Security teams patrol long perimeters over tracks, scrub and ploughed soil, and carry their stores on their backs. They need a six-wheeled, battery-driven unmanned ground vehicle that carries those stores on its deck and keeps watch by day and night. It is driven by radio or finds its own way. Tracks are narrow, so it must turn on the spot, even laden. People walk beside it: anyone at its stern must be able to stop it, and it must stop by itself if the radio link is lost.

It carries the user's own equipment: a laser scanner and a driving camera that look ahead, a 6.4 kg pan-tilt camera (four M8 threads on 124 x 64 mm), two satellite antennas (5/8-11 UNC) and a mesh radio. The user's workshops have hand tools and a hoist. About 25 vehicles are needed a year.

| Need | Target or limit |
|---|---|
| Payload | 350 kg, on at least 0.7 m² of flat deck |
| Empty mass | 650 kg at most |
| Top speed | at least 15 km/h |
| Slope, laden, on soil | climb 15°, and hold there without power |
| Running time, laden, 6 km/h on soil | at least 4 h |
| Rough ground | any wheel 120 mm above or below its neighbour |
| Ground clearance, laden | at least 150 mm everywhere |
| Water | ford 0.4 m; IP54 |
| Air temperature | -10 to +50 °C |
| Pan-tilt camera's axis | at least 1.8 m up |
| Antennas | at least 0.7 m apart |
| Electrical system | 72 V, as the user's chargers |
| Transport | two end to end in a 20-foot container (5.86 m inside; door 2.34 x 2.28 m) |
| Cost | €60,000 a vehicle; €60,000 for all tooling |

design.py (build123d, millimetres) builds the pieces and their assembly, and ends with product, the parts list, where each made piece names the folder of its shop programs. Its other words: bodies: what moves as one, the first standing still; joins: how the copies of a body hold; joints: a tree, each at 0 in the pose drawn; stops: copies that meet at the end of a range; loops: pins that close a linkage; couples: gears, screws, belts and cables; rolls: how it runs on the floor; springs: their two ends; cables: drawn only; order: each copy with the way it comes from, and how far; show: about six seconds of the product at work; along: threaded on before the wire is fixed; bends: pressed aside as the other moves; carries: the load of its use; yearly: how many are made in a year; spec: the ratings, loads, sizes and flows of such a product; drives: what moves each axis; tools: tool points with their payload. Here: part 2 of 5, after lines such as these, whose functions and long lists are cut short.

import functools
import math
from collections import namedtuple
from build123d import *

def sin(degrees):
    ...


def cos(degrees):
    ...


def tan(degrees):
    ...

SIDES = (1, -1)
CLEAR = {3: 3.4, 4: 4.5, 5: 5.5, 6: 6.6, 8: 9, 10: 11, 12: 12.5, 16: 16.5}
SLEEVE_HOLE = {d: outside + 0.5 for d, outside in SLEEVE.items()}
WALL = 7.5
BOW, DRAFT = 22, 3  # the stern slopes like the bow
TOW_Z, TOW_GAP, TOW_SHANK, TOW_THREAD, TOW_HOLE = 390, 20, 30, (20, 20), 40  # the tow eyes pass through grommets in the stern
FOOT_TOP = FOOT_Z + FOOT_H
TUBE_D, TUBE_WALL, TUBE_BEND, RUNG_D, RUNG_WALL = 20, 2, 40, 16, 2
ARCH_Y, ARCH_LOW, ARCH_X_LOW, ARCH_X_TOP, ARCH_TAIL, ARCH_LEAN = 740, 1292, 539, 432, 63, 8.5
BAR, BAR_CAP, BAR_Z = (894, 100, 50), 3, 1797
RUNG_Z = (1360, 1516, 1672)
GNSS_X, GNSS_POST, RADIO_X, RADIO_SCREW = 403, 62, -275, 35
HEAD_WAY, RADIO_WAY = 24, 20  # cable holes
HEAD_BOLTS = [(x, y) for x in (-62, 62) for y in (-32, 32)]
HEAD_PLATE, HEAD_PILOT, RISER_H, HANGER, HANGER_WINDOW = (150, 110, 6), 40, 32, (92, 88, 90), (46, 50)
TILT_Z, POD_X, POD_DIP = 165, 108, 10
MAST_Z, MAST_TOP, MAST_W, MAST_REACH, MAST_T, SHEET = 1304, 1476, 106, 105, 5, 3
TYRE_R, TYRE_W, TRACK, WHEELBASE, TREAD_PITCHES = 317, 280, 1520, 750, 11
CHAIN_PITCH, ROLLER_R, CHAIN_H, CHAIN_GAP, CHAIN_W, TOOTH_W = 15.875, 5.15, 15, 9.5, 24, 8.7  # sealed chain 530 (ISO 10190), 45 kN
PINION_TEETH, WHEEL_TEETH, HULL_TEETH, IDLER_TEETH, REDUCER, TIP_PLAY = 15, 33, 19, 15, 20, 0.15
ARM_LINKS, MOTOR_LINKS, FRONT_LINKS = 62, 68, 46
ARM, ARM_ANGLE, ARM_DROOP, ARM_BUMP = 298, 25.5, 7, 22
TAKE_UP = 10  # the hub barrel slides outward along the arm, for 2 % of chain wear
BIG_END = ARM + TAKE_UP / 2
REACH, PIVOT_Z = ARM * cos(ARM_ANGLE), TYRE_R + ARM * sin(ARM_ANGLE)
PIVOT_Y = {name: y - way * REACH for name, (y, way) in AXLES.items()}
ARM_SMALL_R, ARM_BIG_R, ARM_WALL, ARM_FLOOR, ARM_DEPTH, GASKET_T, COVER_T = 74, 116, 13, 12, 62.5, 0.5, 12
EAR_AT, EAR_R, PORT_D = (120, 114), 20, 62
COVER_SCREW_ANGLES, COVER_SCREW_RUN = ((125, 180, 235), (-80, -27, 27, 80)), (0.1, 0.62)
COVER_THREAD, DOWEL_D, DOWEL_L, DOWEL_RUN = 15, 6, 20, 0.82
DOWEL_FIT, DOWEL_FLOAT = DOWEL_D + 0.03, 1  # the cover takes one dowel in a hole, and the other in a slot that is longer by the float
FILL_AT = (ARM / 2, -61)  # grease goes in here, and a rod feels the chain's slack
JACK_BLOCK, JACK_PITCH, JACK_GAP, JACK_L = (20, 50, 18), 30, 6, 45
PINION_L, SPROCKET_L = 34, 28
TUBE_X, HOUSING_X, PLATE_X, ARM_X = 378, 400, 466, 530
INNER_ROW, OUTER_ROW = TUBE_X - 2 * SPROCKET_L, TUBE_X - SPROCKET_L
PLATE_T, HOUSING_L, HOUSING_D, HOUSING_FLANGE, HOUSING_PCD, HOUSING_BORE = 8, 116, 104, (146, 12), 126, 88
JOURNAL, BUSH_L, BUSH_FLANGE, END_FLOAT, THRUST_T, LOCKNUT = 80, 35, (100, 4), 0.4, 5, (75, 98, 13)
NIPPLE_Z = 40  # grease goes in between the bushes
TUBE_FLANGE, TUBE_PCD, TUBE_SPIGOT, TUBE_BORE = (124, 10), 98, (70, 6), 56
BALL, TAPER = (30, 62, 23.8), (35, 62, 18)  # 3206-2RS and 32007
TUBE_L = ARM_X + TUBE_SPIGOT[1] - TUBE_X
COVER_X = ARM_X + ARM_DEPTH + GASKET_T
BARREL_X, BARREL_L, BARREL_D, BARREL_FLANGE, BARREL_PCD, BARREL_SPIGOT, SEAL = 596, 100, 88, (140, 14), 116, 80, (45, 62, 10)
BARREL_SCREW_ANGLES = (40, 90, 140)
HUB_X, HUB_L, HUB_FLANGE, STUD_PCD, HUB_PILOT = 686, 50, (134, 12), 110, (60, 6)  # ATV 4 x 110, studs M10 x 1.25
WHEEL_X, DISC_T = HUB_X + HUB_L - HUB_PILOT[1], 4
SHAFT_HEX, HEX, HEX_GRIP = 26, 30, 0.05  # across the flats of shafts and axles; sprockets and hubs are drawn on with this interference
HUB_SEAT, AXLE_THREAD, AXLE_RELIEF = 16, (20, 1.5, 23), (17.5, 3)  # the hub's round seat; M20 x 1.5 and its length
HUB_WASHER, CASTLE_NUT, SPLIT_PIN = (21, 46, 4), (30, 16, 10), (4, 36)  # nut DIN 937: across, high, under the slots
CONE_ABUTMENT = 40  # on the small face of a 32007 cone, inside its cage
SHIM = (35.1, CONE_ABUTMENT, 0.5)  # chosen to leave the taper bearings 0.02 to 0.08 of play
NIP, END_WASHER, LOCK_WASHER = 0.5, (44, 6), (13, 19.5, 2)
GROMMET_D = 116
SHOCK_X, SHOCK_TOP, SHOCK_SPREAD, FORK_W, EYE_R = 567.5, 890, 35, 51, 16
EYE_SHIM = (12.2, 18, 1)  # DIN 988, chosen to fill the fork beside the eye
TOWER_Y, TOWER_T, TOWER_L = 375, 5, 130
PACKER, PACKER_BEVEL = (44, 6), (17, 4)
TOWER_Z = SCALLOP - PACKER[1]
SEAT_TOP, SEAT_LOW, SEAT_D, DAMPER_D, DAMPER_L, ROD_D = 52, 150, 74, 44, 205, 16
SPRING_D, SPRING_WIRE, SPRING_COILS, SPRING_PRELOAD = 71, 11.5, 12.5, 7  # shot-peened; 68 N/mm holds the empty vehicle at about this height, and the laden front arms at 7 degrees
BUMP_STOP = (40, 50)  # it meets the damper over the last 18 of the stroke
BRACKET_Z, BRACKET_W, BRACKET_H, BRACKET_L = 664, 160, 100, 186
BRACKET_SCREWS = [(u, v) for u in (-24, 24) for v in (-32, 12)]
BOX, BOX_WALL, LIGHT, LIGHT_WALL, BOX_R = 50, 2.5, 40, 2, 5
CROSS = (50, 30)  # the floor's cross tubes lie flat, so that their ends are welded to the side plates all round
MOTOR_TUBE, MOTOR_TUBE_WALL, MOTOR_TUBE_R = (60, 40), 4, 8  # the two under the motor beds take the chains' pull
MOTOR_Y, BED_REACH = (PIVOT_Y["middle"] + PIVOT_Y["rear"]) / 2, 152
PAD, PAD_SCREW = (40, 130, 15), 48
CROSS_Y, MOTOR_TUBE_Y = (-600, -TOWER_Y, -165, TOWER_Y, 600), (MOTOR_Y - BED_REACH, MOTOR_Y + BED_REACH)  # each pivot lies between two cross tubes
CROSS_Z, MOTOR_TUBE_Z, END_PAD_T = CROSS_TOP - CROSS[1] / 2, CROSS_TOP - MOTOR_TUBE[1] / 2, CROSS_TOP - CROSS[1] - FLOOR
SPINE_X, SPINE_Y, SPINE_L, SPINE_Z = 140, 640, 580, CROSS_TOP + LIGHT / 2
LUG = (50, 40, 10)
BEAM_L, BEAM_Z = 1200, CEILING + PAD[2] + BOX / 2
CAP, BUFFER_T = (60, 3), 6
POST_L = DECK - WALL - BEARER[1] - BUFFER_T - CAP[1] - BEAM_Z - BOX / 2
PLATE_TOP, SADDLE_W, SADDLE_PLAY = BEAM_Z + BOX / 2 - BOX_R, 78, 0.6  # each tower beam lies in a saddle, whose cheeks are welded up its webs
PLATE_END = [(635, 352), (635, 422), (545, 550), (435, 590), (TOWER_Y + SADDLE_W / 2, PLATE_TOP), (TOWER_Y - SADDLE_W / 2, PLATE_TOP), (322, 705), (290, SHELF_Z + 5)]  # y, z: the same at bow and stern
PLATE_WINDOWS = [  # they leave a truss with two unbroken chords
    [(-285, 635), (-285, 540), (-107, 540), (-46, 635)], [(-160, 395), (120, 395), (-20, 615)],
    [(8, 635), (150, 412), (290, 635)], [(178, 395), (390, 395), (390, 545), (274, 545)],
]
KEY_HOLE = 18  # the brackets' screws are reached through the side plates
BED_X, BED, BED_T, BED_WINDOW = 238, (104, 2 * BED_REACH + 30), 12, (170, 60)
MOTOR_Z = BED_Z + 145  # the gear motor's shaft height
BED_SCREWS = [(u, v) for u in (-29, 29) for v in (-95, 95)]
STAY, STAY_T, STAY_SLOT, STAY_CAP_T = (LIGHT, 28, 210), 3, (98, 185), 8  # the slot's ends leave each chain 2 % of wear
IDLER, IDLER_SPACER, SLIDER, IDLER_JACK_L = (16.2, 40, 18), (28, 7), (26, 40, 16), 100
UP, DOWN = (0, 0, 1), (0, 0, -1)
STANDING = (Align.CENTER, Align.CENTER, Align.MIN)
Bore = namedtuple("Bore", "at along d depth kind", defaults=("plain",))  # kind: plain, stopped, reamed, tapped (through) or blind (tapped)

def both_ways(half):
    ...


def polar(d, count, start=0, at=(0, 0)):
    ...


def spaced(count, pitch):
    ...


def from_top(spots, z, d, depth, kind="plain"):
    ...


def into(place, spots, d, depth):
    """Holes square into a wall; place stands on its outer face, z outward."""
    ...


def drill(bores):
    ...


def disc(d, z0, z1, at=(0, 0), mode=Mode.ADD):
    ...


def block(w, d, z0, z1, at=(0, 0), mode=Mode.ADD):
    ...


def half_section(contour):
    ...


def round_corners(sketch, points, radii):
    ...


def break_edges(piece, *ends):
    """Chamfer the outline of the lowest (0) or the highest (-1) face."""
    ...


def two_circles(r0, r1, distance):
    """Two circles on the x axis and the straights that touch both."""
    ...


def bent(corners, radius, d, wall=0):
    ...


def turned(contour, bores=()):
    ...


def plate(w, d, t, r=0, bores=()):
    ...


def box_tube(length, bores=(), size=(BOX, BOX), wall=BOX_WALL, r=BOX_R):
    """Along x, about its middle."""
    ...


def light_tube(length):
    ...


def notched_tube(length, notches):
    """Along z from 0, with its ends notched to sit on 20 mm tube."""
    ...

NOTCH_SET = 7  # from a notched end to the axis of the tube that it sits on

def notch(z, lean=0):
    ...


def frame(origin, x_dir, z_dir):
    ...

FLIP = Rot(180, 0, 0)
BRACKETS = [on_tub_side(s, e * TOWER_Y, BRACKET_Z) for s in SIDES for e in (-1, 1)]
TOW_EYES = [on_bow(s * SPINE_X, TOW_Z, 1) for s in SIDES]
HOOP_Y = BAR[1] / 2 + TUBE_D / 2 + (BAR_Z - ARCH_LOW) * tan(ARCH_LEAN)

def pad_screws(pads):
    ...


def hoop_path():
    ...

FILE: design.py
def make_hoop():
    return bent(hoop_path(), TUBE_BEND, TUBE_D, TUBE_WALL)


def on_leg(side, end, z):
    """The axis of a leg at height z; end is -1 for the front hoop."""
    up = (z - ARCH_LOW) / (BAR_Z - ARCH_LOW)
    return Vector(side * (ARCH_X_LOW + (ARCH_X_TOP - ARCH_X_LOW) * up), ARCH_Y + end * (HOOP_Y - (z - ARCH_LOW) * tan(ARCH_LEAN)), z)


def rung(z):
    span, leg = 2 * (on_leg(1, 1, z).Y - ARCH_Y), (on_leg(1, -1, BAR_Z) - on_leg(1, -1, ARCH_LOW)).normalized()
    lean = math.degrees(math.asin(leg.Y))
    return round(span - 2 * NOTCH_SET), [notch((round(span - 2 * NOTCH_SET) + s * span) / 2, -s * lean) for s in SIDES]


def make_low_rung():
    return notched_tube(*rung(RUNG_Z[0]))


def make_middle_rung():
    return notched_tube(*rung(RUNG_Z[1]))


def make_top_rung():
    return notched_tube(*rung(RUNG_Z[2]))


ARCH_POST = (ARCH_LOW - FOOT_TOP - NOTCH_SET, [notch(ARCH_LOW - FOOT_TOP)])


def make_arch_post():
    return notched_tube(*ARCH_POST)


TIE_Z = [z + 16 for z in RUNG_Z]


def make_cable_tie():
    """Round a leg of the arch and the bundle beside it."""
    with BuildPart() as tie:
        extrude(two_circles(TUBE_D / 2 + 1.2, 14.7, 21), 4.8, UP)
        extrude(two_circles(TUBE_D / 2, 13.5, 21), 4.8, UP, mode=Mode.SUBTRACT)
    return tie.part


def crossbar_holes():
    """The screws of antennas and radio bear inside the top wall; their heads pass the lower one."""
    top, wall = BAR[2] / 2, BOX_WALL + 1
    holes = from_top(HEAD_BOLTS, top, CLEAR[8], wall) + [Bore((x, y, -top), UP, SLEEVE_HOLE[8], wall) for x, y in HEAD_BOLTS]
    holes += from_top([(0, 0)], top, HEAD_WAY, BAR[2]) + from_top([(RADIO_X, 0)], top, RADIO_WAY, BAR[2])
    for x, d, access in [(s * GNSS_X, 10, 18) for s in SIDES] + [(RADIO_X + s * RADIO_SCREW, 6, 12) for s in SIDES]:
        holes += [Bore((x, 0, top), DOWN, CLEAR[d], wall), Bore((x, 0, -top), UP, access, wall)]
    return holes


def cable_sleeve(hole, bore, length):
    return turned([(bore, -3), (hole + 8, -3, 1), (hole + 8, 0), (hole + 0.6, 0), (hole + 0.6, length, 1), (bore, length)])


def make_crossbar():
    return box_tube(BAR[0], crossbar_holes(), BAR[1:])


def make_crossbar_cap():
    return plate(*BAR[1:], BAR_CAP, BOX_R)


def make_head_plate():
    return plate(*HEAD_PLATE, 6, from_top(HEAD_BOLTS, HEAD_PLATE[2], CLEAR[8], HEAD_PLATE[2]) + from_top([(0, 0)], HEAD_PLATE[2], HEAD_PILOT, HEAD_PLATE[2]))


RISER = [(HEAD_WAY, -5, 0.5), (HEAD_PILOT - 0.4, -5, 1), (HEAD_PILOT - 0.4, 0), (116, 0, 1), (116, RISER_H, 1), (HEAD_WAY, RISER_H, 1)]


def make_head_riser():
    return turned(RISER)


HANGER_FLANGE = 76


def hanger_holes():
    return from_top(HEAD_BOLTS, 0, CLEAR[8], SHEET)


def make_hanger():
    """Stirrup under the head, which guards its cable and takes a second sensor."""
    w, high, deep = HANGER[0] / 2, HANGER[1], HANGER[2]
    with BuildPart() as hanger:
        with BuildSketch(Plane.XZ) as profile:
            outer, inner = [(w, -high), (w, -SHEET), (HANGER_FLANGE, -SHEET)], [(HANGER_FLANGE, 0), (w - SHEET, 0), (w - SHEET, SHEET - high)]
            Polygon(*both_ways(outer + inner), align=None)
            round_corners(profile, outer[:2] + inner[1:], (2 * SHEET, SHEET, 2 * SHEET, SHEET))
        extrude(amount=deep / 2, both=True)
        with BuildSketch(Plane.YZ):
            with Locations((0, -high / 2)):
                RectangleRounded(*HANGER_WINDOW, 6)
        extrude(amount=w, both=True, mode=Mode.SUBTRACT)
        drill(hanger_holes())
    return hanger.part


ANTENNA_THREAD = (15.875, 25.4 / 11, 16)  # 5/8-11 UNC survey mount: diameter, pitch, length
GNSS_TOP, POST_RELIEF = GNSS_POST + ANTENNA_THREAD[2], (12.5, 4)
POST_SHOULDER = GNSS_POST - POST_RELIEF[1]
ANTENNA_POST = [(0, 0), (56, 0, 1), (56, 10, 1), (20, 10), (20, POST_SHOULDER, 0.5), (POST_RELIEF[0], POST_SHOULDER), (POST_RELIEF[0], GNSS_POST), (ANTENNA_THREAD[0], GNSS_POST), (ANTENNA_THREAD[0], GNSS_TOP, 1.5), (0, GNSS_TOP)]
POST_HOLE = Bore((0, 0, 0), UP, 10, 20, "blind")


def make_antenna_post():
    return turned(ANTENNA_POST, [POST_HOLE])


def make_gnss_antenna():
    with BuildPart() as antenna:
        with BuildSketch(Plane.XZ):
            with BuildLine():
                Polyline((0, 24), (ANTENNA_THREAD[0] / 2, 24), (ANTENNA_THREAD[0] / 2, 0), (16, 0), (16, 4), (50, 4), (62, 40), (66, 42), (66, 48))
                RadiusArc((66, 48), (0, 78), -88)
                Line((0, 78), (0, 24))
            make_face()
        revolve(axis=Axis.Z)
    return antenna.part


def make_radio():
    with BuildPart() as radio:
        block(98, 46, 0, 110)
        fillet(radio.edges().filter_by(Axis.Z), 5)
        for z in (22, 58):
            block(64, 6, z, z + 22, (0, -23), Mode.SUBTRACT)
        disc(14, 110, 140, (10, 0))
        for x, lean in ((-16, 1), (32, 12)):
            disc(15, 110, 128, (x, 0))
            with Locations(Location((x, 0, 124), (0, lean, 0))):
                disc(10, 0, 172)
        drill([Bore((s * RADIO_SCREW, 0, 0), UP, 6, 12, "blind") for s in SIDES])
    return radio.part


HEAD_FLANGE, PAN_Z = 8, 72


def make_head_base():
    """Pedestal of the pan-tilt unit, with its pan motor, worm and slip ring."""
    return turned([(0, 0), (162, 0), (162, HEAD_FLANGE, 2), (122, HEAD_FLANGE), (122, PAN_Z, 2), (60, PAN_Z), (60, PAN_Z + 20), (0, PAN_Z + 20)], from_top(HEAD_BOLTS, HEAD_FLANGE, 8, HEAD_FLANGE))


def make_head_body():
    """Two shells, screwed together at a seam."""
    neck, waist, seam = PAN_Z + 36, 96, 1.6
    with BuildPart() as body:
        revolve(half_section([(60.2, PAN_Z + 0.1), (120, PAN_Z + 0.1, 2), (120, neck), (waist, TILT_Z), (0, TILT_Z), (0, PAN_Z + 20.1), (60.2, PAN_Z + 20.1)]), Axis.Z)
        with BuildSketch(Plane.YZ):
            for s in SIDES:
                Polygon(*[(s * d / 2, z) for d, z in ((117, PAN_Z), (124, PAN_Z), (124, TILT_Z), (waist - 3, TILT_Z), (117, neck))[::s]], align=None)
        extrude(amount=seam / 2, both=True, mode=Mode.SUBTRACT)
        with Locations(Location((0, 0, TILT_Z), (0, 90, 0))):
            add(turned([(0, -62), (112, -62, 5), (112, -seam / 2), (109, 0), (112, seam / 2), (112, 62, 5), (0, 62)]))
            Cylinder(15.1, 130, mode=Mode.SUBTRACT)
        drill([Bore((s * 18, -60, neck), (0, 1, 0), 11, 10) for s in SIDES])
    return body.part


POD_D, POD_FRONT, POD_BACK = 82, -72, 112


def make_head_pods():
    """Camera and infrared lamp with their sun shields, on the tilt shaft."""
    with BuildPart() as pods:
        Cylinder(15, 2 * POD_X, rotation=(0, 90, 0))
        for s in SIDES:
            with Locations(Location((s * 62.1, 0, 0), (0, s * 90, 0))):
                disc(70, 0, 22)
            with Locations(Location((s * POD_X, 0, 0), (-90, 0, 0))):
                add(turned([(0, POD_FRONT + 6), (POD_D - 16, POD_FRONT + 6), (POD_D - 16, POD_FRONT), (POD_D, POD_FRONT, 2), (POD_D, POD_BACK, 10), (0, POD_BACK)]))
            with BuildSketch(Plane.XZ.offset(16 - POD_FRONT)):
                with Locations((s * POD_X, 0)):
                    Circle(POD_D / 2 + 4)
                    Circle(POD_D / 2 - 0.5, mode=Mode.SUBTRACT)
                    with Locations((0, -14)):
                        Rectangle(2 * POD_D, POD_D, align=(Align.CENTER, Align.MAX), mode=Mode.SUBTRACT)
            extrude(amount=POD_FRONT - POD_BACK - 4)
    return pods.part


def make_camera_window():
    return turned([(0, 0), (POD_D - 16, 0), (POD_D - 16, 3), (40, 3), (34, 1), (0, 2.5)])


def make_infrared_window():
    with BuildPart() as window:
        disc(POD_D - 16, 0, 2)
        with Locations(*[(x, y, 2) for x, y in [(0, 0), *polar(40, 6)]]):
            Cone(8, 5, 2, align=STANDING)
    return window.part


# ---------------------------------------------------------------- wheels
CROWN_LUG = [(290, -52), (TYRE_R - 3, -50), (TYRE_R - 0.3, -8), (TYRE_R - 0.3, 8), (TYRE_R - 3, 50), (290, 52)]  # radius, along the lug
SHOULDER_LUG = [(288, -34), (TYRE_R - 3, -32), (TYRE_R - 8, 16), (TYRE_R - 24, 31), (262, 36), (244, 24), (270, 14)]
LUGS = [(CROWN_LUG, 12, 19, -30), (CROWN_LUG, 14, 109, 30), (SHOULDER_LUG, 104, 68, 14), (SHOULDER_LUG, 104, 118, 14), (SHOULDER_LUG, 105, 4, -18)]  # across, round, slant; the other half is turned over
LUG_W, BEAD_R, BEAD_X, BEAD_TOE, WELL_D = 25, 152.5, 101, 298, 272
VALVE = frame((WELL_D / 2, 0, 28), UP, (-1, 0, 0))


def tyre_section(points):
    with BuildSketch(Plane.XZ) as section:
        with BuildLine():
            Spline(*points, *[(r, -z) for r, z in points[-2::-1]])
            Line(points[0], (points[0][0], -points[0][1]))
        make_face()
    return section.sketch


def make_tyre():
    """Round as it stands off the ground; it flattens some 10 under load."""
    half = TYRE_W / 2
    lugs = []
    for profile, offside, along, slant in LUGS:
        with BuildPart() as lug:
            with BuildSketch(Plane((0, 0, offside), (1, 0, 0), (0, -cos(slant), -sin(slant)))):
                Polygon(*profile, align=None)
            extrude(amount=LUG_W / 2, both=True)
        first = lug.part.rotate(Axis.Z, math.degrees(along / TYRE_R))
        lugs += [p.rotate(Axis.Z, 360 * k / TREAD_PITCHES) for p in (first, first.rotate(Axis.X, 180)) for k in range(TREAD_PITCHES)]
    with BuildPart() as tyre:
        revolve(tyre_section([(167, BEAD_X + 8), (200, half - 8), (240, half - 4), (276, half - 13), (TYRE_R - 24, half - 38), (TYRE_R - 18, half - 85), (TYRE_R - 17, 0)]), Axis.Z)
        add(lugs)
        disc(2 * 168, -BEAD_X, BEAD_X)
        revolve(tyre_section([(160, BEAD_X - 12), (198, half - 19), (238, half - 19), (264, half - 28), (TYRE_R - 38, half - 50), (TYRE_R - 31, half - 92), (TYRE_R - 30, 0)]), Axis.Z, mode=Mode.SUBTRACT)
        disc(BEAD_TOE, -half, half, mode=Mode.SUBTRACT)
        disc(2 * 161, 12 - BEAD_X, BEAD_X - 12, mode=Mode.SUBTRACT)
    return tyre.part


def make_rim():
    """12 x 8 steel rim about the tyre's middle."""
    seat, lip, face = 2 * BEAD_R, 332, WHEEL_X - TRACK / 2
    side = [(seat - 8, 74), (seat - 8, BEAD_X + 3), (lip - 6, BEAD_X + 3), (lip - 6, BEAD_X + 9), (lip, BEAD_X + 9), (lip, BEAD_X), (seat, BEAD_X), (seat, 72), (WELL_D, 52)]
    barrel = [(WELL_D - 6, 54), *side]
    with BuildPart() as rim:
        revolve(half_section(barrel + [(d, -z) for d, z in barrel[::-1]]), Axis.Z)
        revolve(half_section([(HUB_PILOT[0] + 0.4, face), (150, face), (210, face + 26), (267, face + 26), (267, face + 26 + DISC_T), (208, face + 26 + DISC_T), (148, face + DISC_T), (HUB_PILOT[0] + 0.4, face + DISC_T)]), Axis.Z)
        drill(from_top(polar(STUD_PCD, 4, 45), face + DISC_T, 10.5, DISC_T) + from_top(polar(226, 8), face + 40, 26, 40) + into(VALVE * FLIP, [(0, 0)], 11.5, 4))
    return rim.part


def make_tyre_valve():
    return turned([(0, -4), (16, -4), (16, 0), (12, 0), (12, 3.5), (13.5, 5), (8, 16), (8, 30, 1), (0, 30)])  # TR412


# ---------------------------------------------------------------- swing arm
def on_arm_wall(run, s):
    """A point in the middle of the arm's straight wall."""
    lean = math.degrees(math.asin((ARM_BIG_R - ARM_SMALL_R) / BIG_END))
    r = ARM_SMALL_R + (ARM_BIG_R - ARM_SMALL_R) * run - ARM_WALL / 2
    return BIG_END * run - r * sin(lean), s * r * cos(lean)


COVER_SCREWS = [
    *[((ARM_SMALL_R - ARM_WALL / 2) * cos(a), (ARM_SMALL_R - ARM_WALL / 2) * sin(a)) for a in COVER_SCREW_ANGLES[0]],
    *[(BIG_END + (ARM_BIG_R - ARM_WALL / 2) * cos(a), (ARM_BIG_R - ARM_WALL / 2) * sin(a)) for a in COVER_SCREW_ANGLES[1]],
    *[on_arm_wall(run, s) for run in COVER_SCREW_RUN for s in SIDES],
]
DOWELS = [on_arm_wall(DOWEL_RUN, s) for s in SIDES]
TUBE_SCREWS, HOUSING_SCREWS = polar(TUBE_PCD, 6, 30), polar(HOUSING_PCD, 6)
BARREL_SCREWS = [(BARREL_PCD / 2 * cos(a), s * BARREL_PCD / 2 * sin(a)) for s in SIDES for a in BARREL_SCREW_ANGLES]
JACK_AT = ARM - BARREL_FLANGE[0] / 2 - JACK_GAP - JACK_BLOCK[0] / 2
JACK_SCREWS = [(0, v) for v in spaced(2, JACK_PITCH)]


def arm_outline(hand, ear=True):
    with BuildSketch() as outline:
        add(two_circles(ARM_SMALL_R, ARM_BIG_R, BIG_END))
        if ear:
            x, y = EAR_AT
            top = [(x + k * EAR_R * cos(30), hand * (y + EAR_R * sin(30))) for k in (-1, 1)]
            root = [(u + k * 30, v - hand * 30 / tan(30)) for k, (u, v) in zip((-1, 1), top)]
            with BuildLine():
                ThreePointArc(top[0], (x, hand * (y + EAR_R)), top[1])
                Polyline(top[1], root[1], root[0], top[0])
            make_face()
            fillet([v for v in outline.vertices() if abs(v.X - x) < 60 and 0 < hand * v.Y < y], 12)
    return outline.sketch


def arm_room():
    return two_circles(ARM_SMALL_R - ARM_WALL, ARM_BIG_R - ARM_WALL, BIG_END)


def arm_holes(hand):
    return [
        *from_top(COVER_SCREWS, ARM_DEPTH, 6, COVER_THREAD, "blind"),
        *from_top(DOWELS, ARM_DEPTH, DOWEL_D, DOWEL_L / 2, "reamed"),
        *from_top(TUBE_SCREWS, ARM_FLOOR, CLEAR[8], ARM_FLOOR),
        *from_top([(EAR_AT[0], hand * EAR_AT[1])], ARM_FLOOR, CLEAR[12], ARM_FLOOR),
    ]


def arm_case(hand):
    with BuildPart() as case:
        extrude(arm_outline(hand), ARM_FLOOR, UP)
        extrude(arm_outline(hand, ear=False), ARM_DEPTH, UP)
        break_edges(case, 0, -1)
        extrude(arm_room().moved(Pos(0, 0, ARM_FLOOR)), ARM_DEPTH, UP, mode=Mode.SUBTRACT)
        disc(TUBE_SPIGOT[0], 0, ARM_FLOOR, mode=Mode.SUBTRACT)
        disc(PORT_D, 0, ARM_FLOOR, (BIG_END, 0), Mode.SUBTRACT)
        drill(arm_holes(hand))
    return case.part


def make_arm_case():
    return arm_case(1)


def make_mirrored_arm_case():
    with BuildPart() as case:
        add(mirror(arm_case(1), Plane.XZ, mode=Mode.PRIVATE))
    return case.part


def cover_holes():
    return [
        *from_top(COVER_SCREWS, COVER_T, CLEAR[6], COVER_T),
        *from_top(DOWELS[:1], COVER_T, DOWEL_FIT, COVER_T, "reamed"),
        *from_top([(BIG_END + x, y) for x, y in BARREL_SCREWS] + [(JACK_AT + x, y) for x, y in JACK_SCREWS], COVER_T, 8, COVER_T, "tapped"),
        *from_top([FILL_AT], COVER_T, PLUG_THREAD[0], COVER_T, "tapped"),
        *from_top([EAR_AT], COVER_T, CLEAR[12], COVER_T),
    ]


def barrel_way(stock=0):
    with BuildSketch() as way:
        with Locations((BIG_END, 0)):
            SlotCenterToCenter(TAKE_UP, BARREL_SPIGOT - 2 * stock)
    return way.sketch


def dowel_slot():
    """It points at the other dowel."""
    with BuildSketch() as slot:
        with Locations(DOWELS[1]):
            SlotCenterToCenter(DOWEL_FLOAT, DOWEL_FIT, rotation=90)
    return slot.sketch


def make_arm_cover():
    """Turned over, it suits the mirrored case."""
    with BuildPart() as cover:
        extrude(arm_outline(1), COVER_T, UP)
        break_edges(cover, 0, -1)
        extrude(barrel_way(), COVER_T, UP, mode=Mode.SUBTRACT)
        extrude(dowel_slot(), COVER_T, UP, mode=Mode.SUBTRACT)
        drill(cover_holes())
    return cover.part


def jack_holes():
    long, _, high = JACK_BLOCK
    return [*from_top(JACK_SCREWS, high, CLEAR[8], high), Bore((-long / 2, 0, high / 2), (1, 0, 0), 8, long, "tapped")]


def make_jack_block():
    """Its screw pushes the hub barrel outward, and holds it against the chain's pull."""
    return plate(*JACK_BLOCK, bores=jack_holes())


def make_arm_gasket():
    with BuildPart() as gasket:
        with BuildSketch():
            add(arm_outline(1, ear=False))
            add(arm_room(), mode=Mode.SUBTRACT)
            with Locations(*COVER_SCREWS, *DOWELS):
                Circle(3.5, mode=Mode.SUBTRACT)
        extrude(amount=GASKET_T)
    return gasket.part


# The turned pieces of pivot and hub, as (diameter, length from the inboard end, chamfer)
SLIDE, JOURNAL_PLAY = 0.05, 0.15  # play of a pilot, and of the pivot in its bushes
BALL_SEAT, FLOAT_SEAT, CUP_SEAT = BALL[1] - 0.01, BALL[1] + 0.01, TAPER[1] - 0.06  # K6 outboard; H6 inboard, where the ring slides; a press fit in aluminium
SHAFT_SEAT, AXLE_SEAT, BUSH_SEAT = BALL[0] + 0.01, TAPER[0] + 0.016, HOUSING_BORE + 0.1  # press fits: k5 and m5 for the bearings
SHAFT_END_D = BALL[0] - 0.2  # the bearings slip over the hexagons' corners
INNER_SEAT_L = BALL[2] + 0.4  # the inboard ball bearing stays off its shoulder, so that the pair isn't pinched
TUBE_RELIEF, SEAL_TRACK = (72, 3), 14
HOUSING_SEAT = PLATE_X - HOUSING_X
HOUSING = [(HOUSING_BORE, 0, 1), (HOUSING_D, 0, 1), (HOUSING_D, HOUSING_SEAT - HOUSING_FLANGE[1]), (HOUSING_FLANGE[0], HOUSING_SEAT - HOUSING_FLANGE[1], 1), (HOUSING_FLANGE[0], HOUSING_SEAT, 1), (HOUSING_D, HOUSING_SEAT), (HOUSING_D, HOUSING_L, 1.5), (HOUSING_BORE, HOUSING_L, 1)]
BUSH = [(JOURNAL, -BUSH_FLANGE[1], 0.5), (BUSH_FLANGE[0], -BUSH_FLANGE[1], 0.5), (BUSH_FLANGE[0], 0), (BUSH_SEAT, 0), (BUSH_SEAT, BUSH_L, 1), (JOURNAL, BUSH_L, 0.5)]
TUBE_STEP, TUBE_SEAT = HOUSING_X - BUSH_FLANGE[1] - END_FLOAT / 2 - TUBE_X, ARM_X - TUBE_X
TUBE_THRUST = TUBE_SEAT - TUBE_FLANGE[1] + END_FLOAT / 2
PIVOT_TUBE = [
    (FLOAT_SEAT, 0, 0.5), (LOCKNUT[0], 0, 1.5), (LOCKNUT[0], TUBE_STEP - TUBE_RELIEF[1]), (TUBE_RELIEF[0], TUBE_STEP - TUBE_RELIEF[1]), (TUBE_RELIEF[0], TUBE_STEP), (JOURNAL - JOURNAL_PLAY, TUBE_STEP, 0.5), (JOURNAL - JOURNAL_PLAY, TUBE_THRUST),
    (TUBE_FLANGE[0], TUBE_THRUST, 0.5), (TUBE_FLANGE[0], TUBE_SEAT, 0.5), (TUBE_SPIGOT[0] - SLIDE, TUBE_SEAT), (TUBE_SPIGOT[0] - SLIDE, TUBE_L, 1),
    (BALL_SEAT, TUBE_L, 0.5), (BALL_SEAT, TUBE_L - BALL[2]), (TUBE_BORE, TUBE_L - BALL[2]), (TUBE_BORE, INNER_SEAT_L), (FLOAT_SEAT, INNER_SEAT_L),
]
TUBE_END = TUBE_X + TUBE_L
PINION_END, SHAFT_X = TUBE_END + PINION_L, INNER_ROW + NIP
SHAFT_L, WHEEL_L = PINION_END - NIP - SHAFT_X, BARREL_X - PINION_END + TOOTH_W
SHAFT_D, SHAFT_COLLAR = 37, (TUBE_X + BALL[2] - SHAFT_X, TUBE_END - BALL[2] - SHAFT_X)
SHAFT_HEXAGONS = [(0, 2 * SPROCKET_L), (SHAFT_L - PINION_L, SHAFT_L)]
PIVOT_SHAFT = [
    (0, 0), (SHAFT_END_D, 0, 1), (SHAFT_END_D, SHAFT_HEXAGONS[0][1]), (SHAFT_SEAT, SHAFT_HEXAGONS[0][1] + 1), (SHAFT_SEAT, SHAFT_COLLAR[0]), (SHAFT_D, SHAFT_COLLAR[0], 0.5),
    (SHAFT_D, SHAFT_COLLAR[1], 0.5), (SHAFT_SEAT, SHAFT_COLLAR[1]), (SHAFT_SEAT, SHAFT_HEXAGONS[1][0] - 1), (SHAFT_END_D, SHAFT_HEXAGONS[1][0]), (SHAFT_END_D, SHAFT_L, 1), (0, SHAFT_L),
]
AXLE_X, HUB_END = BARREL_X - WHEEL_L + NIP, HUB_X + HUB_L
AXLE_D, AXLE_COLLAR, AXLE_SHOULDER = CONE_ABUTMENT, (BARREL_X + TAPER[2] + SHIM[2] - AXLE_X, HUB_X - TAPER[2] - AXLE_X), HUB_END - NIP - AXLE_X
AXLE_L = AXLE_SHOULDER + AXLE_THREAD[2]
AXLE_HEXAGONS = [(0, WHEEL_L), (HUB_X + HUB_SEAT - NIP - AXLE_X, AXLE_SHOULDER)]
AXLE = [
    (0, 0), (AXLE_SEAT, 0, 1), (AXLE_SEAT, AXLE_COLLAR[0]), (AXLE_D, AXLE_COLLAR[0], 0.5), (AXLE_D, AXLE_COLLAR[1], 0.5), (AXLE_SEAT, AXLE_COLLAR[1]), (AXLE_SEAT, AXLE_SHOULDER, 1),
    (AXLE_RELIEF[0], AXLE_SHOULDER), (AXLE_RELIEF[0], AXLE_SHOULDER + AXLE_RELIEF[1]), (AXLE_THREAD[0], AXLE_SHOULDER + AXLE_RELIEF[1]), (AXLE_THREAD[0], AXLE_L, 1), (0, AXLE_L),
]
NUT_X = HUB_END + HUB_WASHER[2]
PIN_X = NUT_X + CASTLE_NUT[2] + SPLIT_PIN[0] / 2 + 0.5
PIN_HOLE = Bore((AXLE_THREAD[0] / 2, 0, PIN_X - AXLE_X), (-1, 0, 0), SPLIT_PIN[0], AXLE_THREAD[0])


def end_holes(d, length):
    return [Bore((0, 0, 0), UP, d, 2 * d + 2, "blind"), Bore((0, 0, length), DOWN, d, 2 * d + 2, "blind")]


BARREL_SEAT = COVER_X + COVER_T - BARREL_X
BARREL = [
    (CUP_SEAT, 0, 0.5), (BARREL_SPIGOT - SLIDE, 0, 1), (BARREL_SPIGOT - SLIDE, BARREL_SEAT), (BARREL_FLANGE[0], BARREL_SEAT, 0.5), (BARREL_FLANGE[0], BARREL_SEAT + BARREL_FLANGE[1], 1),
    (BARREL_D, BARREL_SEAT + BARREL_FLANGE[1]), (BARREL_D, BARREL_L, 2), (CUP_SEAT, BARREL_L, 1), (CUP_SEAT, HUB_X - TAPER[2] - BARREL_X), (55, HUB_X - TAPER[2] - BARREL_X), (55, TAPER[2]), (CUP_SEAT, TAPER[2]),
]
HUB_FACE = HUB_L - HUB_PILOT[1]
HUB_WINDOWS = (25, polar(96, 4))
HEX_BORE, SHAFT_BORE = HEX - 0.5, SHAFT_HEX - 0.5  # bored, then broached
HUB = [
    (TAPER[0], 0, 1), (SEAL[0], 0, 1), (SEAL[0], SEAL_TRACK), (58, SEAL_TRACK, 1), (58, HUB_FACE - HUB_FLANGE[1]), (HUB_FLANGE[0], HUB_FACE - HUB_FLANGE[1], 1), (HUB_FLANGE[0], HUB_FACE, 1),
    (HUB_PILOT[0], HUB_FACE), (HUB_PILOT[0], HUB_L, 1), (HEX_BORE, HUB_L, 1), (HEX_BORE, HUB_SEAT, 1), (TAPER[0], HUB_SEAT),
]
SPACER = [(BALL[0], 0, 0.5), (40, 0, 0.5), (40, SPROCKET_L, 0.5), (BALL[0], SPROCKET_L, 0.5)]


def housing_holes():
    return from_top(HOUSING_SCREWS, HOUSING_SEAT, CLEAR[8], HOUSING_FLANGE[1]) + [Bore((0, HOUSING_D / 2, NIPPLE_Z), (0, -1, 0), 6, (HOUSING_D - HOUSING_BORE) / 2 + 0.5, "tapped")]


def make_pivot_housing():
    return turned(HOUSING, housing_holes())


def make_grease_nipple():
    with BuildPart() as nipple:
        revolve(half_section([(0, -6), (6, -6, 0.6), (6, 3), (4, 5), (4, 7), (6.5, 9), (5, 11), (0, 11)]), Axis.Z)
        hexagon(7, 0, 3)
    return nipple.part


def make_pivot_bush():
    return turned(BUSH)


def tube_holes():
    return from_top(TUBE_SCREWS, TUBE_SEAT, 8, TUBE_FLANGE[1], "tapped")


def make_pivot_tube():
    return turned(PIVOT_TUBE, tube_holes())


def make_thrust_washer():
    return make_washer(LOCKNUT[0] + 0.5, BUSH_FLANGE[0], THRUST_T)


def make_locknut():
    bore, d, t = LOCKNUT
    with BuildPart() as nut:
        revolve(half_section([(bore, 0), (d, 0, 3), (d, t), (bore, t)]), Axis.Z)
        with PolarLocations(d / 2, 4):
            block(7, 8, 0, t, mode=Mode.SUBTRACT)
    return nut.part


def cut_hexagons(across, stretches):
    for z0, z1 in stretches:
        with BuildSketch(Plane.XY.offset(z0)) as flats:
            Circle(across)
            RegularPolygon(across / 2, 6, major_radius=False, mode=Mode.SUBTRACT)
        extrude(flats.sketch, z1 - z0, mode=Mode.SUBTRACT)


def make_pivot_shaft():
    with BuildPart() as shaft:
        revolve(half_section(PIVOT_SHAFT), Axis.Z)
        drill(end_holes(12, SHAFT_L))
        cut_hexagons(SHAFT_HEX, SHAFT_HEXAGONS)
    return shaft.part


def make_axle():
    with BuildPart() as axle:
        revolve(half_section(AXLE), Axis.Z)
        drill([end_holes(12, AXLE_L)[0], PIN_HOLE])
        cut_hexagons(HEX, AXLE_HEXAGONS)
    return axle.part


def make_castle_nut():
    across, high, under = CASTLE_NUT
    with BuildPart() as nut:
        hexagon(across, 0, under)
        disc(across - 2, under, high)
        disc(AXLE_THREAD[0], 0, high, mode=Mode.SUBTRACT)
        with PolarLocations(0, 3, 30, 180):
            block(2 * across, SPLIT_PIN[0] + 0.5, under, high, mode=Mode.SUBTRACT)
    return nut.part


def make_split_pin():
    """Its legs are drawn unspread."""
    d, long = SPLIT_PIN[0] - 0.3, SPLIT_PIN[1]
    return turned([(0, -long), (d, -long, 0.5), (d, 0), (1.8 * d, 2), (1.8 * d, 7, 2), (0, 7)])


def make_hub_barrel():
    with BuildPart() as barrel:
        revolve(half_section(BARREL), Axis.Z)
        with BuildSketch(Plane.XY.offset(BARREL_SEAT)):
            with Locations(*BARREL_SCREWS):
                SlotCenterToCenter(TAKE_UP, CLEAR[8])
        extrude(amount=BARREL_FLANGE[1], mode=Mode.SUBTRACT)
    return barrel.part


def hub_holes():
    return from_top(polar(STUD_PCD, 4, 45), HUB_FACE, 12, HUB_FLANGE[1], "reamed") + from_top(HUB_WINDOWS[1], HUB_FACE, HUB_WINDOWS[0], HUB_FLANGE[1])


def make_wheel_hub():
    with BuildPart() as hub:
        revolve(half_section(HUB), Axis.Z)
        drill(hub_holes())
        hexagon(HEX - HEX_GRIP, 0, HUB_L, Mode.SUBTRACT)
    return hub.part


def make_spacer():
    return turned(SPACER)


def make_end_washer():
    return make_washer(CLEAR[12], *END_WASHER)


def pitch_r(teeth):
    return CHAIN_PITCH / 2 / sin(180 / teeth)


def tip_d(teeth):
    return round(2 * pitch_r(teeth) + 9)


def tooth_gap(teeth):
    """One gap, open toward +x: flank, roller seat, flank."""
    r, seat, flank = pitch_r(teeth), 66, 9
    a = (r - ROLLER_R * cos(seat), ROLLER_R * sin(seat))
    b = (a[0] + flank * sin(seat), a[1] + flank * cos(seat))
    return b, a, (r - ROLLER_R, 0), (a[0], -a[1]), (b[0], -b[1])


def sprocket_blank(teeth, bore, hub, nose, length):
    return [(bore, 0, 1), (tip_d(teeth), 0, 1.5), (tip_d(teeth), TOOTH_W, 1.5), (hub, TOOTH_W), (hub, length - 3, 1), (nose, length - 3), (nose, length), (bore, length, 1)]


PINION_BLANK, WHEEL_BLANK = sprocket_blank(PINION_TEETH, SHAFT_BORE, 50, 40, PINION_L), sprocket_blank(WHEEL_TEETH, HEX_BORE, 56, 47, WHEEL_L)
WHEEL_WINDOWS = (36, polar(106, 6, 30))
SPROCKET_HUB, SPROCKET_TEETH_Z = 46, (SPROCKET_L - TOOTH_W) / 2
SPROCKET_BLANK = [
    (SHAFT_BORE, 0, 1), (SPROCKET_HUB, 0, 3), (SPROCKET_HUB, SPROCKET_TEETH_Z), (tip_d(HULL_TEETH), SPROCKET_TEETH_Z, 1.5),
    (tip_d(HULL_TEETH), SPROCKET_TEETH_Z + TOOTH_W, 1.5), (SPROCKET_HUB, SPROCKET_TEETH_Z + TOOTH_W), (SPROCKET_HUB, SPROCKET_L, 3), (SHAFT_BORE, SPROCKET_L, 1),
]


def sprocket(blank, teeth, z=0, across=0):
    """Its teeth begin at z; across is the hexagon that it is drawn onto."""
    gap = tooth_gap(teeth)
    with BuildSketch() as cutter:
        with BuildLine():
            ThreePointArc(*gap[1:4])
            Polyline(gap[3], gap[4], gap[0], gap[1])
        make_face()
    with BuildPart() as wheel:
        revolve(half_section(blank), Axis.Z)
        with BuildSketch(Plane.XY.offset(z)):
            with PolarLocations(0, teeth):
                add(cutter.sketch)
        extrude(amount=TOOTH_W, mode=Mode.SUBTRACT)
        if across:
            hexagon(across - HEX_GRIP, 0, blank[-1][1], Mode.SUBTRACT)
    return wheel.part


def make_pinion():
    return sprocket(PINION_BLANK, PINION_TEETH, 0, SHAFT_HEX)


def make_hull_sprocket():
    return sprocket(SPROCKET_BLANK, HULL_TEETH, SPROCKET_TEETH_Z, SHAFT_HEX)


def make_wheel_sprocket():
    with BuildPart() as wheel:
        add(sprocket(WHEEL_BLANK, WHEEL_TEETH, 0, HEX))
        drill(from_top(WHEEL_WINDOWS[1], TOOTH_W, WHEEL_WINDOWS[0], TOOTH_W))
    return wheel.part


IDLER_RACE = 28


def make_idler_sprocket():
    """With the outer ring of its sealed ball bearing, about the middle plane."""
    bore, hub, tip, half = IDLER_RACE + 0.1, IDLER[1] + 8, tip_d(IDLER_TEETH), TOOTH_W / 2
    return sprocket(both_sides([(bore, 6), (hub, 6, 0.5), (hub, half), (tip, half, 1.5)]), IDLER_TEETH, -half)


def both_sides(contour):
    return [*contour, *[(d, -z, *c) for d, z, *c in contour[::-1]]]


def make_idler_race():
    return turned(both_sides([(IDLER[0], IDLER[2] / 2, 0.5), (IDLER_RACE - 3, IDLER[2] / 2), (IDLER_RACE - 3, 6), (IDLER_RACE, 6)]))


def chain(outline, wheels):
    """A closed roller chain as a band with room for the teeth of its wheels, simplified. outline(out) lies so far outside the pitch line."""
    outer, inner = outline(CHAIN_H / 2), outline(-CHAIN_H / 2)
    with BuildPart() as band:
        extrude(outer, CHAIN_W / 2, UP, both=True)
        extrude(inner, CHAIN_W / 2, UP, both=True, mode=Mode.SUBTRACT)
        for teeth, at in wheels:
            disc(tip_d(teeth) + 2 * TIP_PLAY, -CHAIN_GAP / 2, CHAIN_GAP / 2, at, Mode.SUBTRACT)
    return band.part


def make_arm_chain():
    return chain(lambda out: two_circles(pitch_r(PINION_TEETH) + out, pitch_r(WHEEL_TEETH) + out, ARM), [(PINION_TEETH, (0, 0)), (WHEEL_TEETH, (ARM, 0))])


def dips(span, idler):
    """How steeply the upper strand falls to the idler from either sprocket."""
    radii = pitch_r(HULL_TEETH) + pitch_r(IDLER_TEETH)
    runs = [(u, idler[1], math.hypot(u, idler[1])) for u in (idler[0], span - idler[0])]
    return [(math.degrees(math.asin(radii / far) - math.atan2(v, u)), math.sqrt(far ** 2 - radii ** 2)) for u, v, far in runs]


def chain_length(span, idler):
    return span + sum(straight + dip / 360 * (HULL_TEETH + IDLER_TEETH) * CHAIN_PITCH for dip, straight in dips(span, idler)) + HULL_TEETH * CHAIN_PITCH


def idler_spot(links, run, rise, at):
    """The idler slides down an upright, at so far from the first sprocket, until the slack is out. Its height over that sprocket, and its place in the chain's own axes."""
    span, low, high = math.hypot(run, rise), rise * at / run, rise * at / run + pitch_r(HULL_TEETH) + pitch_r(IDLER_TEETH)
    while high - low > 1e-4:
        height = (low + high) / 2
        idler = ((at * run + height * rise) / span, (height * run - at * rise) / span)
        low, high = (height, high) if chain_length(span, idler) > links * CHAIN_PITCH else (low, height)
    return height, span, idler

MOTOR_RUN, FRONT_RUN = MOTOR_Y - PIVOT_Y["middle"], PIVOT_Y["middle"] - PIVOT_Y["front"]
MOTOR_IDLER = idler_spot(MOTOR_LINKS, MOTOR_RUN, MOTOR_Z - PIVOT_Z, MOTOR_RUN - BED_REACH)
FRONT_IDLER = idler_spot(FRONT_LINKS, FRONT_RUN, 0, CROSS_Y[1] - PIVOT_Y["front"])


def hull_chain(span, idler):
    (a, _), (b, _) = dips(span, idler)

    def outline(out):
        r, bend = pitch_r(HULL_TEETH) + out, pitch_r(IDLER_TEETH) - out
        first, last = (r * sin(a), r * cos(a)), (span - r * sin(b), r * cos(b))
        under = [(idler[0] + bend * sin(c), idler[1] - bend * cos(c)) for c in (-a, (b - a) / 2, b)]
        with BuildSketch() as loop:
            with BuildLine():
                Line((0, -r), (span, -r))
                ThreePointArc((span, -r), (span + r, 0), last)
                Line(last, under[2])
                ThreePointArc(*under[::-1])
                Line(under[0], first)
                ThreePointArc(first, (-r, 0), (0, -r))
            make_face()
        return loop.sketch

    return chain(outline, [(HULL_TEETH, (0, 0)), (HULL_TEETH, (span, 0)), (IDLER_TEETH, idler)])


def make_motor_chain():
    return hull_chain(*MOTOR_IDLER[1:])


def make_front_chain():
    return hull_chain(*FRONT_IDLER[1:])


def bearing_rings(size, balls=0):
    """Inner and outer ring; the balls are drawn as a ridge in its raceway, and the rollers not at all."""
    bore, d, w = size
    race = (bore + d) / 2

    def track(play):
        ridge = [(race + play, w / 4 - play), (race + balls + play, w / 4 - play), (race + balls + play, 3 * w / 4 + play), (race + play, 3 * w / 4 + play)]
        return [(race + play, 0), *ridge * bool(balls), (race + play, w)]

    return turned([(bore, 0, 0.8), *track(0), (bore, w, 0.8)]), turned([(d, w, 0.8), (d, 0, 0.8), *track(0.1)])


def make_axle_seal():
    bore, d, w = SEAL
    return turned([(bore - 0.4, 3), (bore + 5, 3), (bore + 5, w - 2), (d - 4, w - 2), (d - 4, 0), (d + 0.3, 0), (d + 0.3, w), (bore - 0.4, w)])


def make_pivot_seal():
    """V-ring on the housing; its lip runs on the flange of the pivot tube."""
    reach = TUBE_X + TUBE_THRUST - HOUSING_X - HOUSING_L + 0.9
    return turned([(HOUSING_D - 3, -9), (HOUSING_D + 10, -9), (HOUSING_D + 10, -2), (HOUSING_D + 6, -2), (HOUSING_D + 16, reach), (HOUSING_D + 12, reach), (HOUSING_D - 3, -2)])


def make_grommet(shaft=HOUSING_D, hole=GROMMET_D):
    """Squeezed a quarter between what passes through it and the tub."""
    bore, waist, lip, neck = shaft - (hole - shaft) / 4, hole + 1, hole + round(hole / 10), (hole + 2 * shaft) / 3
    return turned([(bore, -WALL), (neck, -WALL - 3), (lip, -WALL - 3), (lip, -WALL), (waist, -WALL), (waist, 0), (lip, 0), (lip, 3), (neck, 3), (bore, 0)])


def make_port_cap():
    return turned([(0, 0), (PORT_D + 0.3, 0), (PORT_D + 0.3, 8, 1), (PORT_D - 5, 8), (PORT_D - 5, 2), (0, 2)])


def make_wheel_stud():
    return turned([(0, -5), (19, -5, 1), (19, 0), (12.08, 0), (12.08, HUB_FLANGE[1] - 1), (10, HUB_FLANGE[1] - 1), (10, 30, 0.8), (0, 30)])


# ---------------------------------------------------------------- spring-dampers
def ear_at(bump):
    """The lower eye from the pivot, (toward the wheel, up), with the arm raised by bump."""
    a = ARM_ANGLE - bump
    return EAR_AT[0] * cos(a) + EAR_AT[1] * sin(a), EAR_AT[1] * cos(a) - EAR_AT[0] * sin(a)


TOP_EYE = (TOWER_Y + SHOCK_SPREAD - PIVOT_Y["rear"], SHOCK_TOP - PIVOT_Z)
SHOCK_DROOP, SHOCK_L, SHOCK_BUMP = (math.dist(TOP_EYE, ear_at(a)) for a in (-ARM_DROOP, 0, ARM_BUMP))
SPRING_L = SHOCK_L - SEAT_TOP - SEAT_LOW
PISTON = (36, 16)
PISTON_Z = 16 - DAMPER_L + SHOCK_DROOP - SHOCK_L  # its underside, as drawn


def shock_eye():
    Cylinder(EYE_R, 26, rotation=(0, 90, 0))
    Cylinder(10, FORK_W - EYE_SHIM[2] - 0.1, rotation=(0, 90, 0))
    Cylinder(6.05, FORK_W, rotation=(0, 90, 0), mode=Mode.SUBTRACT)


def make_damper_body():
    """It hangs from its eye."""
    with BuildPart() as body:
        revolve(half_section([(0, -10), (22, -10), (24, -30), (DAMPER_D, 7 - SEAT_TOP), (SEAT_D, 7 - SEAT_TOP, 2), (SEAT_D, -SEAT_TOP), (DAMPER_D, -SEAT_TOP), (DAMPER_D, -DAMPER_L, 3), (0, -DAMPER_L)]), Axis.Z)
        shock_eye()
        disc(PISTON[0] + 0.1, 16 - DAMPER_L, PISTON_Z + PISTON[1] + SHOCK_L - SHOCK_BUMP, mode=Mode.SUBTRACT)
        disc(ROD_D + 0.1, -DAMPER_L, 16 - DAMPER_L, mode=Mode.SUBTRACT)
    return body.part


CLEVIS_L, SEAT_H, SEAT_PILOT, ROD_STUB = 78, 22, 5, 20
ROD_SHOULDER = SEAT_LOW + SEAT_PILOT - SHOCK_L
ROD_END, ROD_NUT_L = CLEVIS_L - ROD_STUB - SHOCK_L, SEAT_LOW - SEAT_H - CLEVIS_L


def make_damper_rod():
    return turned([(0, ROD_END), (12, ROD_END, 0.8), (12, ROD_SHOULDER), (ROD_D, ROD_SHOULDER), (ROD_D, PISTON_Z), (PISTON[0], PISTON_Z), (PISTON[0], PISTON_Z + PISTON[1]), (0, PISTON_Z + PISTON[1])])


def make_rod_nut():
    """It carries the spring seat and locks the rod end; its top is z = 0."""
    with BuildPart() as nut:
        disc(24, -ROD_NUT_L, 0)
        hexagon(32, -16, 0)
        disc(12, -ROD_NUT_L, 0, mode=Mode.SUBTRACT)
    return nut.part


def make_damper_clevis():
    with BuildPart() as clevis:
        revolve(half_section([(0, 10), (22, 10), (28, 30), (28, CLEVIS_L, 2), (0, CLEVIS_L)]), Axis.Z)
        shock_eye()
        disc(12, CLEVIS_L - ROD_STUB - 5, CLEVIS_L, mode=Mode.SUBTRACT)
    return clevis.part


SEAT_SPIGOT = SPRING_D - 2 * SPRING_WIRE - 1
SPRING_SEAT = [(CLEAR[12], -SEAT_H), (46, -SEAT_H), (SEAT_D, -10), (SEAT_D, 0, 0.5), (SEAT_SPIGOT, 0), (SEAT_SPIGOT, SEAT_PILOT, 1), (CLEAR[12], SEAT_PILOT)]


def make_spring_seat():
    return turned(SPRING_SEAT)


def make_bump_stop():
    d, long = BUMP_STOP
    return turned([(ROD_D - 0.4, 0), (d, 0, 1), (d, 0.3 * long), (d - 7, 0.4 * long), (d - 2, 0.55 * long), (d - 10, 0.7 * long), (d - 12, long, 2), (ROD_D - 0.4, long)])


def make_spring():
    """The room that its coils take."""
    return turned([(SPRING_D - 2 * SPRING_WIRE, 0), (SPRING_D, 0), (SPRING_D, SPRING_L), (SPRING_D - 2 * SPRING_WIRE, SPRING_L)])


TOWER_H, TOWER_BEND, TOWER_CORNER = TOWER_Z - SHOCK_TOP + 20, 6, 14


def tower_holes():
    cross = [Bore((-FORK_W / 2 - TOWER_T, v, SHOCK_TOP - TOWER_Z), (1, 0, 0), CLEAR[12], FORK_W + 2 * TOWER_T) for v in (-SHOCK_SPREAD, SHOCK_SPREAD)]
    return cross + from_top(pad_screws([(0, 0)]), 0, CLEAR[10], TOWER_T)


def make_tower():
    """Channel that takes the top eyes, under the ceiling of a scallop."""
    w = FORK_W / 2
    with BuildPart() as tower:
        with BuildSketch(Plane.XZ) as profile:
            half = [(w, -TOWER_T), (w, -TOWER_H), (w + TOWER_T, -TOWER_H), (w + TOWER_T, 0)]
            Polygon(*both_ways(half), align=None)
            round_corners(profile, half[::3], (TOWER_BEND, TOWER_BEND + TOWER_T))
        extrude(amount=TOWER_L / 2, both=True)
        chamfer(tower.edges().filter_by(Axis.X).group_by(Axis.Z)[0], TOWER_CORNER)
        drill(tower_holes())
    return tower.part


def packer_section():
    """Its bevel clears the cove where sponson meets tub."""
    w, t = PACKER[0] / 2, PACKER[1]
    return [(-w, 0), (w, 0), (w, t), (PACKER_BEVEL[0] - w, t), (-w, t - PACKER_BEVEL[1])]


def packer_holes():
    return [Bore((x, y, 0), UP, SLEEVE_HOLE[10], PACKER[1]) for x, y in pad_screws([(0, 0)])]


def make_tower_packer():
    with BuildPart() as packer:
        with BuildSketch(Plane.XZ):
            Polygon(*packer_section(), align=None)
        extrude(amount=TOWER_L / 2, both=True)
        drill(packer_holes())
    return packer.part


# ---------------------------------------------------------------- frame
def side_plate_holes():
    return from_top([(y + u, PIVOT_Z + v) for y in PIVOT_Y.values() for u, v in HOUSING_SCREWS], PLATE_T, 8, PLATE_T, "tapped")


def make_side_plate():
    """Its x is the vehicle's y, and its y the height."""
    with BuildPart() as side:
        with BuildSketch() as outline:
            Polygon(*PLATE_END, *[(-y, z) for y, z in PLATE_END[::-1]], align=None)
            for window in PLATE_WINDOWS:
                Polygon(*window, align=None, mode=Mode.SUBTRACT)
            fillet(outline.vertices(), 12)
            with Locations(*[(e * TOWER_Y, BEAM_Z + BOX / 2) for e in SIDES]):
                RectangleRounded(BOX + SADDLE_PLAY, 2 * BOX, BOX_R - 1, mode=Mode.SUBTRACT)
            with Locations(*[(y, PIVOT_Z) for y in PIVOT_Y.values()]):
                Circle(HOUSING_D / 2 + 0.15, mode=Mode.SUBTRACT)
            with Locations(*[(e * TOWER_Y + u, BRACKET_Z + v + (BRACKETS[0].position.X - PLATE_X) * tan(DRAFT)) for e in SIDES for u, v in BRACKET_SCREWS]):
                Circle(KEY_HOLE / 2, mode=Mode.SUBTRACT)
        extrude(amount=PLATE_T)
        drill(side_plate_holes())
    return side.part


def make_cross_tube():
    return box_tube(2 * PLATE_X, size=CROSS, wall=LIGHT_WALL)


def make_motor_tube():
    return box_tube(2 * PLATE_X, size=MOTOR_TUBE, wall=MOTOR_TUBE_WALL, r=MOTOR_TUBE_R)


def lug_holes():
    return from_top([(0, 0)], LUG[2], 8, LUG[2], "tapped")


def make_frame_lug():
    return plate(*LUG, bores=lug_holes())


def make_spine():
    return light_tube(SPINE_L)


def make_tower_beam():
    return box_tube(BEAM_L)


def make_deck_post():
    return light_tube(POST_L)


def make_post_cap():
    return plate(CAP[0], CAP[0], CAP[1], 5)


def make_buffer():
    return plate(BOX, BOX, BUFFER_T, 5)


def pad_holes(thick=PAD[2]):
    return from_top(pad_screws([(0, 0)]), thick, 10, thick, "tapped")


def make_frame_pad():
    return plate(*PAD, 10, pad_holes())


def make_end_pad():
    return plate(*PAD[:2], END_PAD_T, bores=pad_holes(END_PAD_T))


def bed_holes():
    return from_top(BED_SCREWS, BED_T, 10, BED_T, "tapped")


def make_motor_bed():
    with BuildPart() as bed:
        with BuildSketch():
            RectangleRounded(*BED, 8)
            SlotOverall(*BED_WINDOW, rotation=90, mode=Mode.SUBTRACT)
        extrude(amount=BED_T)
        drill(bed_holes())
    return bed.part


def make_idler_stay():
    """A channel that stands along y, with its back on z = 0."""
    w, deep, high = STAY[0] / 2, *STAY[1:]
    with BuildPart() as stay:
        with BuildSketch(Plane.XZ) as profile:
            half = [(w, 0), (w, deep), (w - STAY_T, deep), (w - STAY_T, STAY_T)]
            Polygon(*both_ways(half), align=None)
            round_corners(profile, half[::3], (2 * STAY_T, STAY_T))
        extrude(amount=-high)
        with BuildSketch():
            with Locations((0, sum(STAY_SLOT) / 2)):
                SlotCenterToCenter(STAY_SLOT[1] - STAY_SLOT[0], CLEAR[16], rotation=90)
        extrude(amount=STAY_T, mode=Mode.SUBTRACT)
    return stay.part


IDLER_JACK_AT = STAY_T + SLIDER[2] / 2


def stay_cap_holes():
    return from_top([(0, STAY[1] / 2 - IDLER_JACK_AT)], STAY_CAP_T, 10, STAY_CAP_T, "tapped")


def make_stay_cap():
    return plate(*STAY[:2], STAY_CAP_T, 2, stay_cap_holes())


def slider_holes():
    return from_top([(0, 0)], SLIDER[2], 16, SLIDER[2], "tapped")


def make_idler_slider():
    """The idler's bolt clamps it to the stay, and a jack screw holds it down against the chain."""
    return plate(*SLIDER, bores=slider_holes())


TOW_MOUTH = (TOW_EYES[0] * Pos(0, 0, -TOW_GAP)).position - Vector(SPINE_X, SPINE_Y + SPINE_L / 2, SPINE_Z)
TOW_BLOCK_L = TOW_MOUTH.Y - TOW_MOUTH.Z * tan(BOW)
TOW_BORE = Bore(tuple(TOW_MOUTH), (0, -cos(BOW), sin(BOW)), TOW_THREAD[0], TOW_THREAD[1], "blind")
